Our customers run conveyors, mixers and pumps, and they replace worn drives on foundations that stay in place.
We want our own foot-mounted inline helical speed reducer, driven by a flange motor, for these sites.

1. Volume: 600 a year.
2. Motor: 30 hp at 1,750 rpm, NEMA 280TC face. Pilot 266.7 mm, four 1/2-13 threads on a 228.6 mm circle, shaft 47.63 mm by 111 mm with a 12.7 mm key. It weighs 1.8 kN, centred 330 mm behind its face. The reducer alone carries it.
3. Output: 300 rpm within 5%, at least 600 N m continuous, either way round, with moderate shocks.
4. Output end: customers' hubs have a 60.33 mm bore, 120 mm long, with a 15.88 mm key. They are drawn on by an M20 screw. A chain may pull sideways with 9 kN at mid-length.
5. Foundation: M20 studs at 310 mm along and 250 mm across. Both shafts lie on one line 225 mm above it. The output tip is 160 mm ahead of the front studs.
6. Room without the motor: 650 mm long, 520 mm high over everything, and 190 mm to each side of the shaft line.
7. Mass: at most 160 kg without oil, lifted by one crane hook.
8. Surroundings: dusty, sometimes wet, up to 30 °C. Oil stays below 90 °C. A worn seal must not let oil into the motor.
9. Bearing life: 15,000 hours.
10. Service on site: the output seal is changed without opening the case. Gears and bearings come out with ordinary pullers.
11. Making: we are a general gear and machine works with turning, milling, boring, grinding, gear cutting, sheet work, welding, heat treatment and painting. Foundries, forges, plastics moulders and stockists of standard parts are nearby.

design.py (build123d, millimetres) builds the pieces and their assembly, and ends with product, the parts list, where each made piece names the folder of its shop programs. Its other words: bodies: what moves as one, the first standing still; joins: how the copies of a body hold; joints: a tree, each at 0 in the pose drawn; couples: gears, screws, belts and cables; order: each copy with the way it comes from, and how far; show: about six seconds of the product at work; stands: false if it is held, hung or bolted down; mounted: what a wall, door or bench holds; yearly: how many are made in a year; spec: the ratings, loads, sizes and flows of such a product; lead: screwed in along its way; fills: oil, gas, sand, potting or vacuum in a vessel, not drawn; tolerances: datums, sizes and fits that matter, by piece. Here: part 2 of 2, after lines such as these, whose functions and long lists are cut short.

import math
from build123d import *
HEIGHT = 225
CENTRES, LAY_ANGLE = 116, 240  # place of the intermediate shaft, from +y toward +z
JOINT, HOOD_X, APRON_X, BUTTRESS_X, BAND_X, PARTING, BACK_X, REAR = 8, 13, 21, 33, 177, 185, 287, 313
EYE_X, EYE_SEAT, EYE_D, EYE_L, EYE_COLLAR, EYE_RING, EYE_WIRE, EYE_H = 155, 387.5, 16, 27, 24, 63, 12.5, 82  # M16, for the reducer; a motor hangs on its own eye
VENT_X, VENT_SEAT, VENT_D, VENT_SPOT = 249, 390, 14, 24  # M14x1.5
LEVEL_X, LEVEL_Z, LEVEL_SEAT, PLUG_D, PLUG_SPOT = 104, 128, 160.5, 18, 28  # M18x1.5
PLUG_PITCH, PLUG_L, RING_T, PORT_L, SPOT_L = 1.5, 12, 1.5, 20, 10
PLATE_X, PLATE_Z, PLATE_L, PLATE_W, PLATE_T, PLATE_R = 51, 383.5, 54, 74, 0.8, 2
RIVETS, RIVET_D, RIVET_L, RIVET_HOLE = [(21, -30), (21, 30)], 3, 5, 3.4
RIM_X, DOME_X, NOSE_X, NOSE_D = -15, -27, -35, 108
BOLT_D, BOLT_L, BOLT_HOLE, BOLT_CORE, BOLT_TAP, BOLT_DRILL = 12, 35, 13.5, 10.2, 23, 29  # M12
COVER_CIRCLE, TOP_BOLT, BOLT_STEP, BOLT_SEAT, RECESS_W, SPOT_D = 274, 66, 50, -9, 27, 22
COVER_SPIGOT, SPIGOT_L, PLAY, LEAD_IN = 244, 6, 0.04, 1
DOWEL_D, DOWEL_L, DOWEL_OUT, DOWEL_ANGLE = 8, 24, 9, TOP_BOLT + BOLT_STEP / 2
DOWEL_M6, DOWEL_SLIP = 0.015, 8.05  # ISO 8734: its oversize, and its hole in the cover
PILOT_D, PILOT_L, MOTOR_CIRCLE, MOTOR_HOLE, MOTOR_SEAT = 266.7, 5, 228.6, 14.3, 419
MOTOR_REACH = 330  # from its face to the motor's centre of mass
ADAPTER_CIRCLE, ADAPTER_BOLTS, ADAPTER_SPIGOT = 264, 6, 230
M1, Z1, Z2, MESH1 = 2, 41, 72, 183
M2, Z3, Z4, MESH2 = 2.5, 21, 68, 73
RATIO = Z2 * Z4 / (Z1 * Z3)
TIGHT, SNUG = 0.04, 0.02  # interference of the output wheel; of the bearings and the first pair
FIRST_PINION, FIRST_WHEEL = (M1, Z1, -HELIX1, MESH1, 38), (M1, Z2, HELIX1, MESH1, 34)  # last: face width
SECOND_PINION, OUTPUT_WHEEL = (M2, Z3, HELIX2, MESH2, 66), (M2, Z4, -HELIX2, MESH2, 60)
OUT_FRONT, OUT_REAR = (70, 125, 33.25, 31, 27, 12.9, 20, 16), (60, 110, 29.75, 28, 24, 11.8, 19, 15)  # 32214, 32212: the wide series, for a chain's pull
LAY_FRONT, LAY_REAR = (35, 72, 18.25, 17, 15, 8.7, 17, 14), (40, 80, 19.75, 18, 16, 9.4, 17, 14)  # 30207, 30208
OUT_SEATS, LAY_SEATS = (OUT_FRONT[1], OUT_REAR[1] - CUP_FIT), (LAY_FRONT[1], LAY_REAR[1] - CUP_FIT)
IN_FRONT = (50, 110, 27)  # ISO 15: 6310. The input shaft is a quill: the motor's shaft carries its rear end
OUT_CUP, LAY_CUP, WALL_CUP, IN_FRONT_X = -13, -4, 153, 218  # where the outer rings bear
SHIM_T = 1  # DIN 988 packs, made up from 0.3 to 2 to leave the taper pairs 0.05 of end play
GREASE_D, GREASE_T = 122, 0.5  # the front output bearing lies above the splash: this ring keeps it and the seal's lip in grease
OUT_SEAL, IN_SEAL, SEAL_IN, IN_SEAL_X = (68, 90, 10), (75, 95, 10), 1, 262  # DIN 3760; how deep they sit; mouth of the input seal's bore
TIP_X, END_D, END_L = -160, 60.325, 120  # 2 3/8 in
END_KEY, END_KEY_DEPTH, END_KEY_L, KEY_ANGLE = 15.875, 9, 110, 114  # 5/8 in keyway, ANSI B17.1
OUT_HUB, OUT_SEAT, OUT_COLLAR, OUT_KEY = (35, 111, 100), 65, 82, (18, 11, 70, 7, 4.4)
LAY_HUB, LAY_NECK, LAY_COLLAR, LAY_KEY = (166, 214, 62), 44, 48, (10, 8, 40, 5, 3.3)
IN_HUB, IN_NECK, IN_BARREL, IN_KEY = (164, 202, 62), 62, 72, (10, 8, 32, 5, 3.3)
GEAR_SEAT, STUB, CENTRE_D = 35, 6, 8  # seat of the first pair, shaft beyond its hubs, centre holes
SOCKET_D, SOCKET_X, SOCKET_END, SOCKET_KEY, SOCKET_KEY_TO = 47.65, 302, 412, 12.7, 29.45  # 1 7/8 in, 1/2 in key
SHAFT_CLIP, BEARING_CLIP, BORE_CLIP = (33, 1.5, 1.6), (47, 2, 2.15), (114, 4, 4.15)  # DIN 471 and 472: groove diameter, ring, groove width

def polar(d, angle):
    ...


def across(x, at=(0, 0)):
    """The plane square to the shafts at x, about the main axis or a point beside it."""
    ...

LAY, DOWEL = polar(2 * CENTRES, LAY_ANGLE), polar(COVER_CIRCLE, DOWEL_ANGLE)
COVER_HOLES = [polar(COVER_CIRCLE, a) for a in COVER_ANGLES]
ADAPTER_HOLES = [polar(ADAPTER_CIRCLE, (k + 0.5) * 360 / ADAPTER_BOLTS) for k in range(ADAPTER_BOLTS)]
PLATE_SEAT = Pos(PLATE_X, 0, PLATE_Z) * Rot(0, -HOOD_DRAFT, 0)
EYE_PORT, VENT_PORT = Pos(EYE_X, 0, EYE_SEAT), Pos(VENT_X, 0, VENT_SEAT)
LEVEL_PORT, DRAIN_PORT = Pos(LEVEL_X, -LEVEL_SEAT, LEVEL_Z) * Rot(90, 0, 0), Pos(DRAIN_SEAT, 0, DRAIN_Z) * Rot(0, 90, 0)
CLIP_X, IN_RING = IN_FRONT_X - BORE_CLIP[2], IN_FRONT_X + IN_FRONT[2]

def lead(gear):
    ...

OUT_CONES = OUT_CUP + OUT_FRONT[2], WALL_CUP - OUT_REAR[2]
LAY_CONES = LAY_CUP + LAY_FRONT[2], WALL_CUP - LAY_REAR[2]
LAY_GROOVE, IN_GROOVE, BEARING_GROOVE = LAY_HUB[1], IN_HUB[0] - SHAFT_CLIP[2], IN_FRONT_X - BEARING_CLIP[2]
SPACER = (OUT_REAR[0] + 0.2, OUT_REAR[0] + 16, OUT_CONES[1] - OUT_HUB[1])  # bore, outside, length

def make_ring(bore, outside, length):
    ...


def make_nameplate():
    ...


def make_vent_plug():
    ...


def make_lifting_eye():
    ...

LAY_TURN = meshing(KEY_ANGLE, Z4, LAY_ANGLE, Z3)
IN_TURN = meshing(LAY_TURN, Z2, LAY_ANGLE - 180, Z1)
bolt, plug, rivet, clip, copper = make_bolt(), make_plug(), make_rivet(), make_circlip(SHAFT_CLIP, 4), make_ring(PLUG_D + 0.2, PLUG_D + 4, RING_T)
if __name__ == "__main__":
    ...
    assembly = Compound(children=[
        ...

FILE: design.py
        LEVEL_PORT * Pos(0, 0, RING_T) * plug,  # Level plug-1
        DRAIN_PORT * Pos(0, 0, RING_T) * plug,  # Drain plug-1
        VENT_PORT * make_ring(VENT_D + 0.2, VENT_D + 4, RING_T),  # Vent ring-1
        VENT_PORT * Pos(0, 0, RING_T) * make_vent_plug(),  # Vent plug-1
        EYE_PORT * Rot(0, 0, -40) * make_lifting_eye(),  # Lifting eye-1
        PLATE_SEAT * make_nameplate(),  # Nameplate-1
        *[PLATE_SEAT * Pos(*at, PLATE_T) * rivet for at in RIVETS],  # Rivet
    ])

PAINT, AHEAD, BEHIND, ABOVE = "#9a9db3 paint", [-1, 0, 0], [1, 0, 0], [0, 0, 1]
BEARINGS = {"Output front": ("taper roller bearing 32214, 70 x 125 x 33.25", 1130, 520),  # name, grams of inner and outer ring
            "Output rear": ("taper roller bearing 32212, 60 x 110 x 29.75", 790, 360),
            "Intermediate front": ("taper roller bearing 30207, 35 x 72 x 18.25", 214, 106),
            "Intermediate rear": ("taper roller bearing 30208, 40 x 80 x 19.75", 281, 139),
            "Input front": ("ball bearing 6310 C3, 50 x 110 x 27", 530, 520)}
COVER_BOLTS = [f"Cover bolt, thread lock-{k + 1}" for k in range(len(COVER_HOLES))]


def rings(bearing):
    return [f"{bearing} bearing inner ring-1", f"{bearing} bearing outer ring-1"]


def made(folder, material, finish):
    return {"folder": folder, "material": material, "finish": finish}


def bought(name, material, finish, grams, thread=None):
    """thread: diameter, pitch and length under the head."""
    threads = {"threads": [{"male": True, "d": thread[0], "pitch": thread[1], "from": [0, 0, 0], "to": [0, 0, -thread[2]]}]} if thread else {}
    return {"bought": name, "material": material, "finish": finish, "grams": grams, **threads}


def fit(at, d, size, position=None, ra=0.8):
    """A round face, by a point on its axis."""
    return {"at": list(at), "d": d, "size": size, "ra": ra, **({"position": position} if position else {})}


def ground(z, d, size="js6"):
    return fit((0, 0, z), d, size, 0.02, 0.4)


def step(*at, place=0.1):
    """A plane face that sets end play."""
    return {"at": list(at), "place": place}


def drawing(datums, *features):
    return {"general": "ISO 2768-mK", "datums": datums, "features": list(features)}


def gear_drawing(hub, bore, face):
    return drawing([[-bore / 2 - 3, 0, hub[face]], [-bore / 2, 0, sum(hub[:2]) / 2]],
                   fit((0, 0, sum(hub[:2]) / 2), bore, "H6", ra=0.4), step(-bore / 2 - 3, 0, hub[1 - face], place=0.04))


def put(copies, way, travel, **more):
    return {"put": copies if isinstance(copies, list) else [copies], "from": way, "travel": travel, **more}


product = {
    "name": "Foot-mounted inline helical speed reducer",
    "yearly": 600,
    "pieces": {
        "Housing": made("housing", "cast iron", PAINT),
        "Output cover": made("output_cover", "cast iron", PAINT),
        "Motor adapter": made("motor_adapter", "cast iron", PAINT),
        "Output shaft": made("output_shaft", "alloy steel 42CrMo4", "ground steel"),
        "Input shaft": made("input_shaft", "alloy steel 42CrMo4", "ground steel"),
        "Intermediate shaft": made("intermediate_shaft", "nitriding steel 31CrMoV9", "steel"),
        "Output wheel": made("output_wheel", "nitriding steel 31CrMoV9", "steel"),
        "First wheel": made("first_wheel", "nitriding steel 31CrMoV9", "steel"),
        "First pinion": made("first_pinion", "nitriding steel 31CrMoV9", "steel"),
        "Spacer": made("spacer", "steel C45", "steel"),
        "Nameplate": made("nameplate", "aluminium 5052-H32", "aluminium"),
        **{f"{place} bearing {ring} ring": bought(name, "bearing steel 100Cr6", "ground steel", grams)
           for place, (name, *masses) in BEARINGS.items() for ring, grams in zip(("inner", "outer"), masses)},
        "Output seal": bought("rotary shaft seal 68 x 90 x 10, type AS, nbr", "rubber", "black rubber", 58),
        "Input seal": bought("rotary shaft seal 75 x 95 x 10, type A, fkm", "rubber FKM", "black rubber", 62),
        "Output shim": bought("pack of shim rings 100 x 125, 0.1 to 1 thick, steel, DIN 988", "steel", "steel", 34),
        "Intermediate shim": bought("pack of shim rings 56 x 72, 0.1 to 1 thick, steel, DIN 988", "steel", "steel", 12),
        "Grease ring": bought("Nilos ring 32214 AV, steel, zinc-plated", "steel", "zinc steel", 36),
        "Output wheel key": bought("parallel key DIN6885 A 18 x 11 x 70, steel C45", "steel C45", "bright steel", 103),
        "First wheel key": bought("parallel key DIN6885 A 10 x 8 x 40, steel C45", "steel C45", "bright steel", 24),
        "First pinion key": bought("parallel key DIN6885 A 10 x 8 x 32, steel C45", "steel C45", "bright steel", 19),
        "Shaft circlip": bought("shaft circlip DIN 471 35 x 1.5, groove 33 x 1.6", "spring steel", "blackened spring steel", 4),
        "Bearing circlip": bought("shaft circlip DIN 471 50 x 2, groove 47 x 2.15", "spring steel", "blackened spring steel", 10),
        "Bore circlip": bought("bore circlip DIN 472 110 x 4, groove 114 x 4.15", "spring steel", "blackened spring steel", 65),
        "Dowel": bought("hardened dowel pin 8 m6 x 24, steel, ISO 8734", "hardened steel, 60 HRC", "ground steel", 9.5),
        "Cover bolt, thread lock": {"bought": "ISO4017 M12x35", "finish": PAINT},
        "Adapter bolt, thread lock": {"bought": "ISO4017 M12x35", "finish": PAINT},
        **{name: bought("screw plug DIN908 M18x1.5, steel, hexagon socket 8", "mild steel S235", PAINT, 33, (PLUG_D, PLUG_PITCH, PLUG_L))
           for name in ("Level plug", "Drain plug")},
        "Vent plug": bought("breather plug M14x1.5, steel, hexagon head 19", "mild steel S235", "zinc steel", 27, (VENT_D, PLUG_PITCH, PLUG_L)),
        "Plug ring": bought("flat sealing ring DIN 7603 18 x 22 x 1.5, copper, for M18", "copper, annealed", "copper", 1.6),
        "Vent ring": bought("flat sealing ring DIN 7603 14 x 18 x 1.5, copper, for M14", "copper, annealed", "copper", 1.3),
        "Lifting eye": bought("eye bolt M16, slim collar, 300 kg, forged steel C15E", "steel C15E", PAINT, 270, (EYE_D, 2, EYE_L)),
        "Rivet": bought("grooved pin 3 x 5, round head, steel, ISO 8746", "mild steel", "zinc steel", 0.5),
    },
    "bodies": {
        "frame": ["Housing-1"],
        "input": ["Input shaft-1", "First pinion-1", "First pinion key-1", "Shaft circlip-2", "Bearing circlip-1", rings("Input front")[0]],
        "intermediate": ["Intermediate shaft-1", "First wheel-1", "First wheel key-1", "Shaft circlip-1",
                         rings("Intermediate front")[0], rings("Intermediate rear")[0]],
        "output": ["Output shaft-1", "Output wheel-1", "Output wheel key-1", "Spacer-1", "Grease ring-1",
                   rings("Output front")[0], rings("Output rear")[0]],
    },
    "joins": [
        *[[rings(place)[0], f"{place.split()[0]} shaft-1", "press"] for place in BEARINGS],
        *[[rings(f"{shaft} rear")[1], "Housing-1", "press"] for shaft in ("Intermediate", "Output")],
        # the gears slide on by hand at 180 C, and grip as they cool
        ["Output wheel-1", "Output shaft-1", "press"], ["First wheel-1", "Intermediate shaft-1", "press"], ["First pinion-1", "Input shaft-1", "press"],
        ["Shaft circlip-1", "Intermediate shaft-1", "snap"], ["Shaft circlip-2", "Input shaft-1", "snap"],
        ["Bearing circlip-1", "Input shaft-1", "snap"], ["Bore circlip-1", "Motor adapter-1", "snap"],
        # the seals are sold 0.3 over their bores and drawn at size
        ["Output seal-1", "Output cover-1", "press"], ["Input seal-1", "Motor adapter-1", "press"],
        ["Dowel-1", "Housing-1", "press"],  # m6 in H7 is only a tap fit; two blind holes keep it in
        ["Rivet-1", "Housing-1", "press"], ["Rivet-2", "Housing-1", "press"],
    ],
    "joints": [{"name": name, "type": "hinge", "on": "frame", "moves": name, "at": [MESH2, y, HEIGHT + z], "axis": BEHIND}
               for name, (y, z) in (("input", (0, 0)), ("intermediate", LAY), ("output", (0, 0)))],
    "couples": [{"follows": "intermediate", "drive": "input", "ratio": -Z1 / Z2, "between": ["First wheel-1", "First pinion-1"]},
                {"follows": "output", "drive": "intermediate", "ratio": -Z3 / Z4, "between": ["Output wheel-1", "Intermediate shaft-1"]}],
    # A taper bearing's outer ring really goes into housing or cover first, apart from its inner ring
    # The cover goes on twice: once to measure for the shims, then with sealant
    "order": [
        {"put": ["Housing-1"]},
        {"group": "intermediate", "steps": [
            {"put": ["Intermediate shaft-1"]}, put(rings("Intermediate rear"), BEHIND, 100), put(rings("Intermediate front"), AHEAD, 40),
            put("First wheel key-1", [0, *polar(2, LAY_TURN)], 20)]},
        put("@intermediate", AHEAD, 260),
        {"group": "output", "steps": [
            {"put": ["Output shaft-1"]}, put("Output wheel key-1", [0, *polar(2, KEY_ANGLE)], 20), put("Output wheel-1", BEHIND, 130),
            put("Spacer-1", BEHIND, 50), put(rings("Output rear"), BEHIND, 40), put("Grease ring-1", AHEAD, 190), put(rings("Output front"), AHEAD, 190)]},
        # the wheel passes over the intermediate bearing, drops into mesh and rolls home
        {"put": ["@output"], "path": [[-26, 0, 0], [0, *polar(30, LAY_ANGLE - 180)], [-170, 0, 0]], "lead": lead(OUTPUT_WHEEL), "at": [0, 0, HEIGHT]},
        put("Dowel-1", AHEAD, 30),
        {"group": "cover", "steps": [{"put": ["Output cover-1"]}, put(["Output shim-1", "Intermediate shim-1"], BEHIND, 40)]},
        put("@cover", AHEAD, 190),
        put(COVER_BOLTS, AHEAD, 50),
        put("Output seal-1", AHEAD, 150),
        {"put": ["First wheel-1"], "path": [[56, 0, 0], [0, -LAY[0], -LAY[1]], [110, 0, 0]]},
        {"put": ["Shaft circlip-1"], "path": [[20, 0, 0], [0, -LAY[0], -LAY[1]], [110, 0, 0]]},
        {"group": "input", "steps": [
            {"put": ["Input shaft-1"]}, put(rings("Input front"), AHEAD, 100), put("Bearing circlip-1", AHEAD, 70),
            put("First pinion key-1", [0, *polar(2, IN_TURN)], 20), put("First pinion-1", AHEAD, 60), put("Shaft circlip-2", AHEAD, 20)]},
        {"group": "adapter", "steps": [
            {"put": ["Motor adapter-1"]}, put("@input", AHEAD, 220), put("Bore circlip-1", AHEAD, 70), put("Input seal-1", BEHIND, 190)]},
        put("@adapter", BEHIND, 170, lead=lead(FIRST_PINION), at=[0, 0, HEIGHT]),
        *[{"put": [f"Adapter bolt, thread lock-{k + 1}"], "path": [[BOLT_L + 2, 0, 0], [0, y / 3, z / 3]]} for k, (y, z) in enumerate(ADAPTER_HOLES)],
        put("Plug ring-2", BEHIND, 20), put("Drain plug-1", BEHIND, 30),
        put("Plug ring-1", [0, -1, 0], 20), put("Level plug-1", [0, -1, 0], 30),
        put("Vent ring-1", ABOVE, 20), put("Vent plug-1", ABOVE, 30),
        put("Lifting eye-1", ABOVE, 40),
        put("Nameplate-1", ABOVE, 20), put(["Rivet-1", "Rivet-2"], list(Plane(PLATE_SEAT).z_dir), 20),
    ],
    "show": [{"move": {"input": 360 * RATIO}, "seconds": 6, "steady": True}],
    "fills": [{"in": "Housing-1", "of": "mineral oil", "litres": 6.5},  # up to the level plug
              {"in": "Output cover-1", "of": "grease", "litres": 0.06}],  # between the output seal and the grease ring
    "mounted": ["Housing-1"],
    "stands": False,
    "tolerances": {
        "Housing": drawing(
            [[JOINT, COVER_CIRCLE / 2, HEIGHT], [JOINT + 3, COVER_SPIGOT / 2, HEIGHT], [JOINT + 3, DOWEL[0] + DOWEL_D / 2, HEIGHT + DOWEL[1]]],
            fit(across(JOINT + 3).origin, COVER_SPIGOT, "H7"), fit(across(JOINT + 3, DOWEL).origin, DOWEL_D, "H7", 0.04),
            fit(across(WALL_CUP - 5).origin, OUT_SEATS[1], "H7", 0.04), fit(across(WALL_CUP - 5, LAY).origin, LAY_SEATS[1], "H7", 0.04),
            fit(across(REAR - 3).origin, ADAPTER_SPIGOT, "H7", 0.04), step(REAR, ADAPTER_CIRCLE / 2, HEIGHT),
            step(WALL_CUP, OUT_SEATS[1] / 2 - 2, HEIGHT), step(WALL_CUP, LAY[0] + LAY_SEATS[1] / 2 - 2, HEIGHT + LAY[1])),
        "Output cover": drawing(
            [[COVER_CIRCLE / 2, 0, JOINT], [(COVER_SPIGOT - PLAY) / 2, 0, JOINT + 3], [DOWEL[0] + DOWEL_SLIP / 2, DOWEL[1], JOINT - 3]],
            fit((0, 0, JOINT + 3), COVER_SPIGOT - PLAY, "js6"), fit((*DOWEL, JOINT - 3), DOWEL_SLIP, "H7", 0.03),
            fit((0, 0, 0), OUT_SEATS[0], "H7", 0.04), fit((*LAY, 0), LAY_SEATS[0], "H7", 0.04), fit((0, 0, NOSE_X + 5), OUT_SEAL[1], "H8", 0.1, 1.6),
            step(OUT_SEATS[0] / 2 - 2, 0, OUT_CUP - SHIM_T), step(LAY[0] + LAY_SEATS[0] / 2 - 2, LAY[1], LAY_CUP - SHIM_T)),
        "Motor adapter": drawing(
            [[*polar(ADAPTER_CIRCLE, 60), REAR], [(ADAPTER_SPIGOT - PLAY) / 2, 0, REAR - 3]],
            fit((0, 0, REAR - 3), ADAPTER_SPIGOT - PLAY, "js6"), fit((0, 0, IN_RING - 5), IN_FRONT[1], "H7", 0.05),
            fit((0, 0, IN_SEAL_X - 5), IN_SEAL[1], "H8", 0.1, 1.6), fit((0, 0, MOTOR_SEAT + 2), PILOT_D + PLAY, "JS7", 0.05, 1.6),
            step(IN_FRONT[1] / 2 - 2, 0, IN_RING, place=0.05), step(IN_FRONT[1] / 2 + 1, 0, CLIP_X, place=0.05), step(MOTOR_CIRCLE / 2, 0, MOTOR_SEAT)),
        "Output shaft": drawing(
            [[OUT_COLLAR / 2 - 2, 0, OUT_HUB[0]], [OUT_FRONT[0] / 2, 0, 0]],
            ground(TIP_X + END_L / 2, END_D, "h6"), ground(DOME_X, OUT_SEAL[0], "h9"), ground(0, OUT_FRONT[0] + SNUG), ground(MESH2, OUT_SEAT + TIGHT),
            ground(WALL_CUP - 10, OUT_REAR[0] + SNUG), step(OUT_COLLAR / 2 - 2, 0, OUT_CONES[0] + GREASE_T)),
        "Intermediate shaft": drawing(
            [[LAY_COLLAR / 2 - 2, 0, LAY_CONES[1]], [LAY_REAR[0] / 2, 0, WALL_CUP - 10]],
            ground(LAY_CUP + 10, LAY_FRONT[0] + SNUG), ground(WALL_CUP - 10, LAY_REAR[0] + SNUG), ground(MESH1, GEAR_SEAT + SNUG, "js5"),
            step(LAY_NECK / 2 - 2, 0, LAY_CONES[0]), step(GEAR_SEAT / 2 + 1.5, 0, LAY_HUB[0], place=0.03),
            step(SHAFT_CLIP[0] / 2 + 0.5, 0, LAY_GROOVE + SHAFT_CLIP[2], place=0.03)),
        "Input shaft": drawing(
            [[IN_NECK / 2 - 2, 0, IN_RING], [IN_FRONT[0] / 2, 0, IN_RING - 10]],
            ground(MESH1, GEAR_SEAT + SNUG, "js5"), ground(IN_RING - 10, IN_FRONT[0] + SNUG, "h5"), ground(IN_SEAL_X - 5, IN_SEAL[0], "h9"),
            ground(SOCKET_END - 20, SOCKET_D, "H6"), step(BEARING_CLIP[0] / 2 + 0.5, 0, BEARING_GROOVE, place=0.05),
            step(GEAR_SEAT / 2 + 3, 0, IN_HUB[1], place=0.03), step(SHAFT_CLIP[0] / 2 + 0.5, 0, IN_GROOVE, place=0.03)),
        "First pinion": gear_drawing(IN_HUB, GEAR_SEAT, 1),
        "First wheel": gear_drawing(LAY_HUB, GEAR_SEAT, 0),
        "Output wheel": gear_drawing(OUT_HUB, OUT_SEAT, 0),
        "Spacer": drawing([[SPACER[1] / 2 - 3, 0, 0]], step(SPACER[1] / 2 - 3, 0, SPACER[2])),
    },
    "spec": {
        "watts": 22000, "rpm": 1750, "size": [584, 345, 470], "grams": 142400,
        # travel: for one turn of the input
        "work": [{"drive": "input", "by": "motor", "out": "output", "travel": 360 / RATIO, "newtons": 670000, "rated": 122000}],
        "mates": [["Output shaft-1", "keyed shaft 2 3/8 in"], ["Input shaft-1", "keyed hub 1 7/8 in"], ["Motor adapter-1", "NEMA 280TC input"]],
        "loads": [{"joint": "input", "newton_metres": 122}, {"joint": "output", "newton_metres": 670},
                  {"on": "Output shaft-1", "newtons": 10000, "way": [0, 0, -1], "at": [TIP_X + END_L / 2, 0, HEIGHT]},  # a chain's pull
                  {"on": "Motor adapter-1", "newtons": 1800, "way": [0, 0, -1], "at": [MOTOR_SEAT + MOTOR_REACH, 0, HEIGHT]}],  # the motor's weight
    },
}
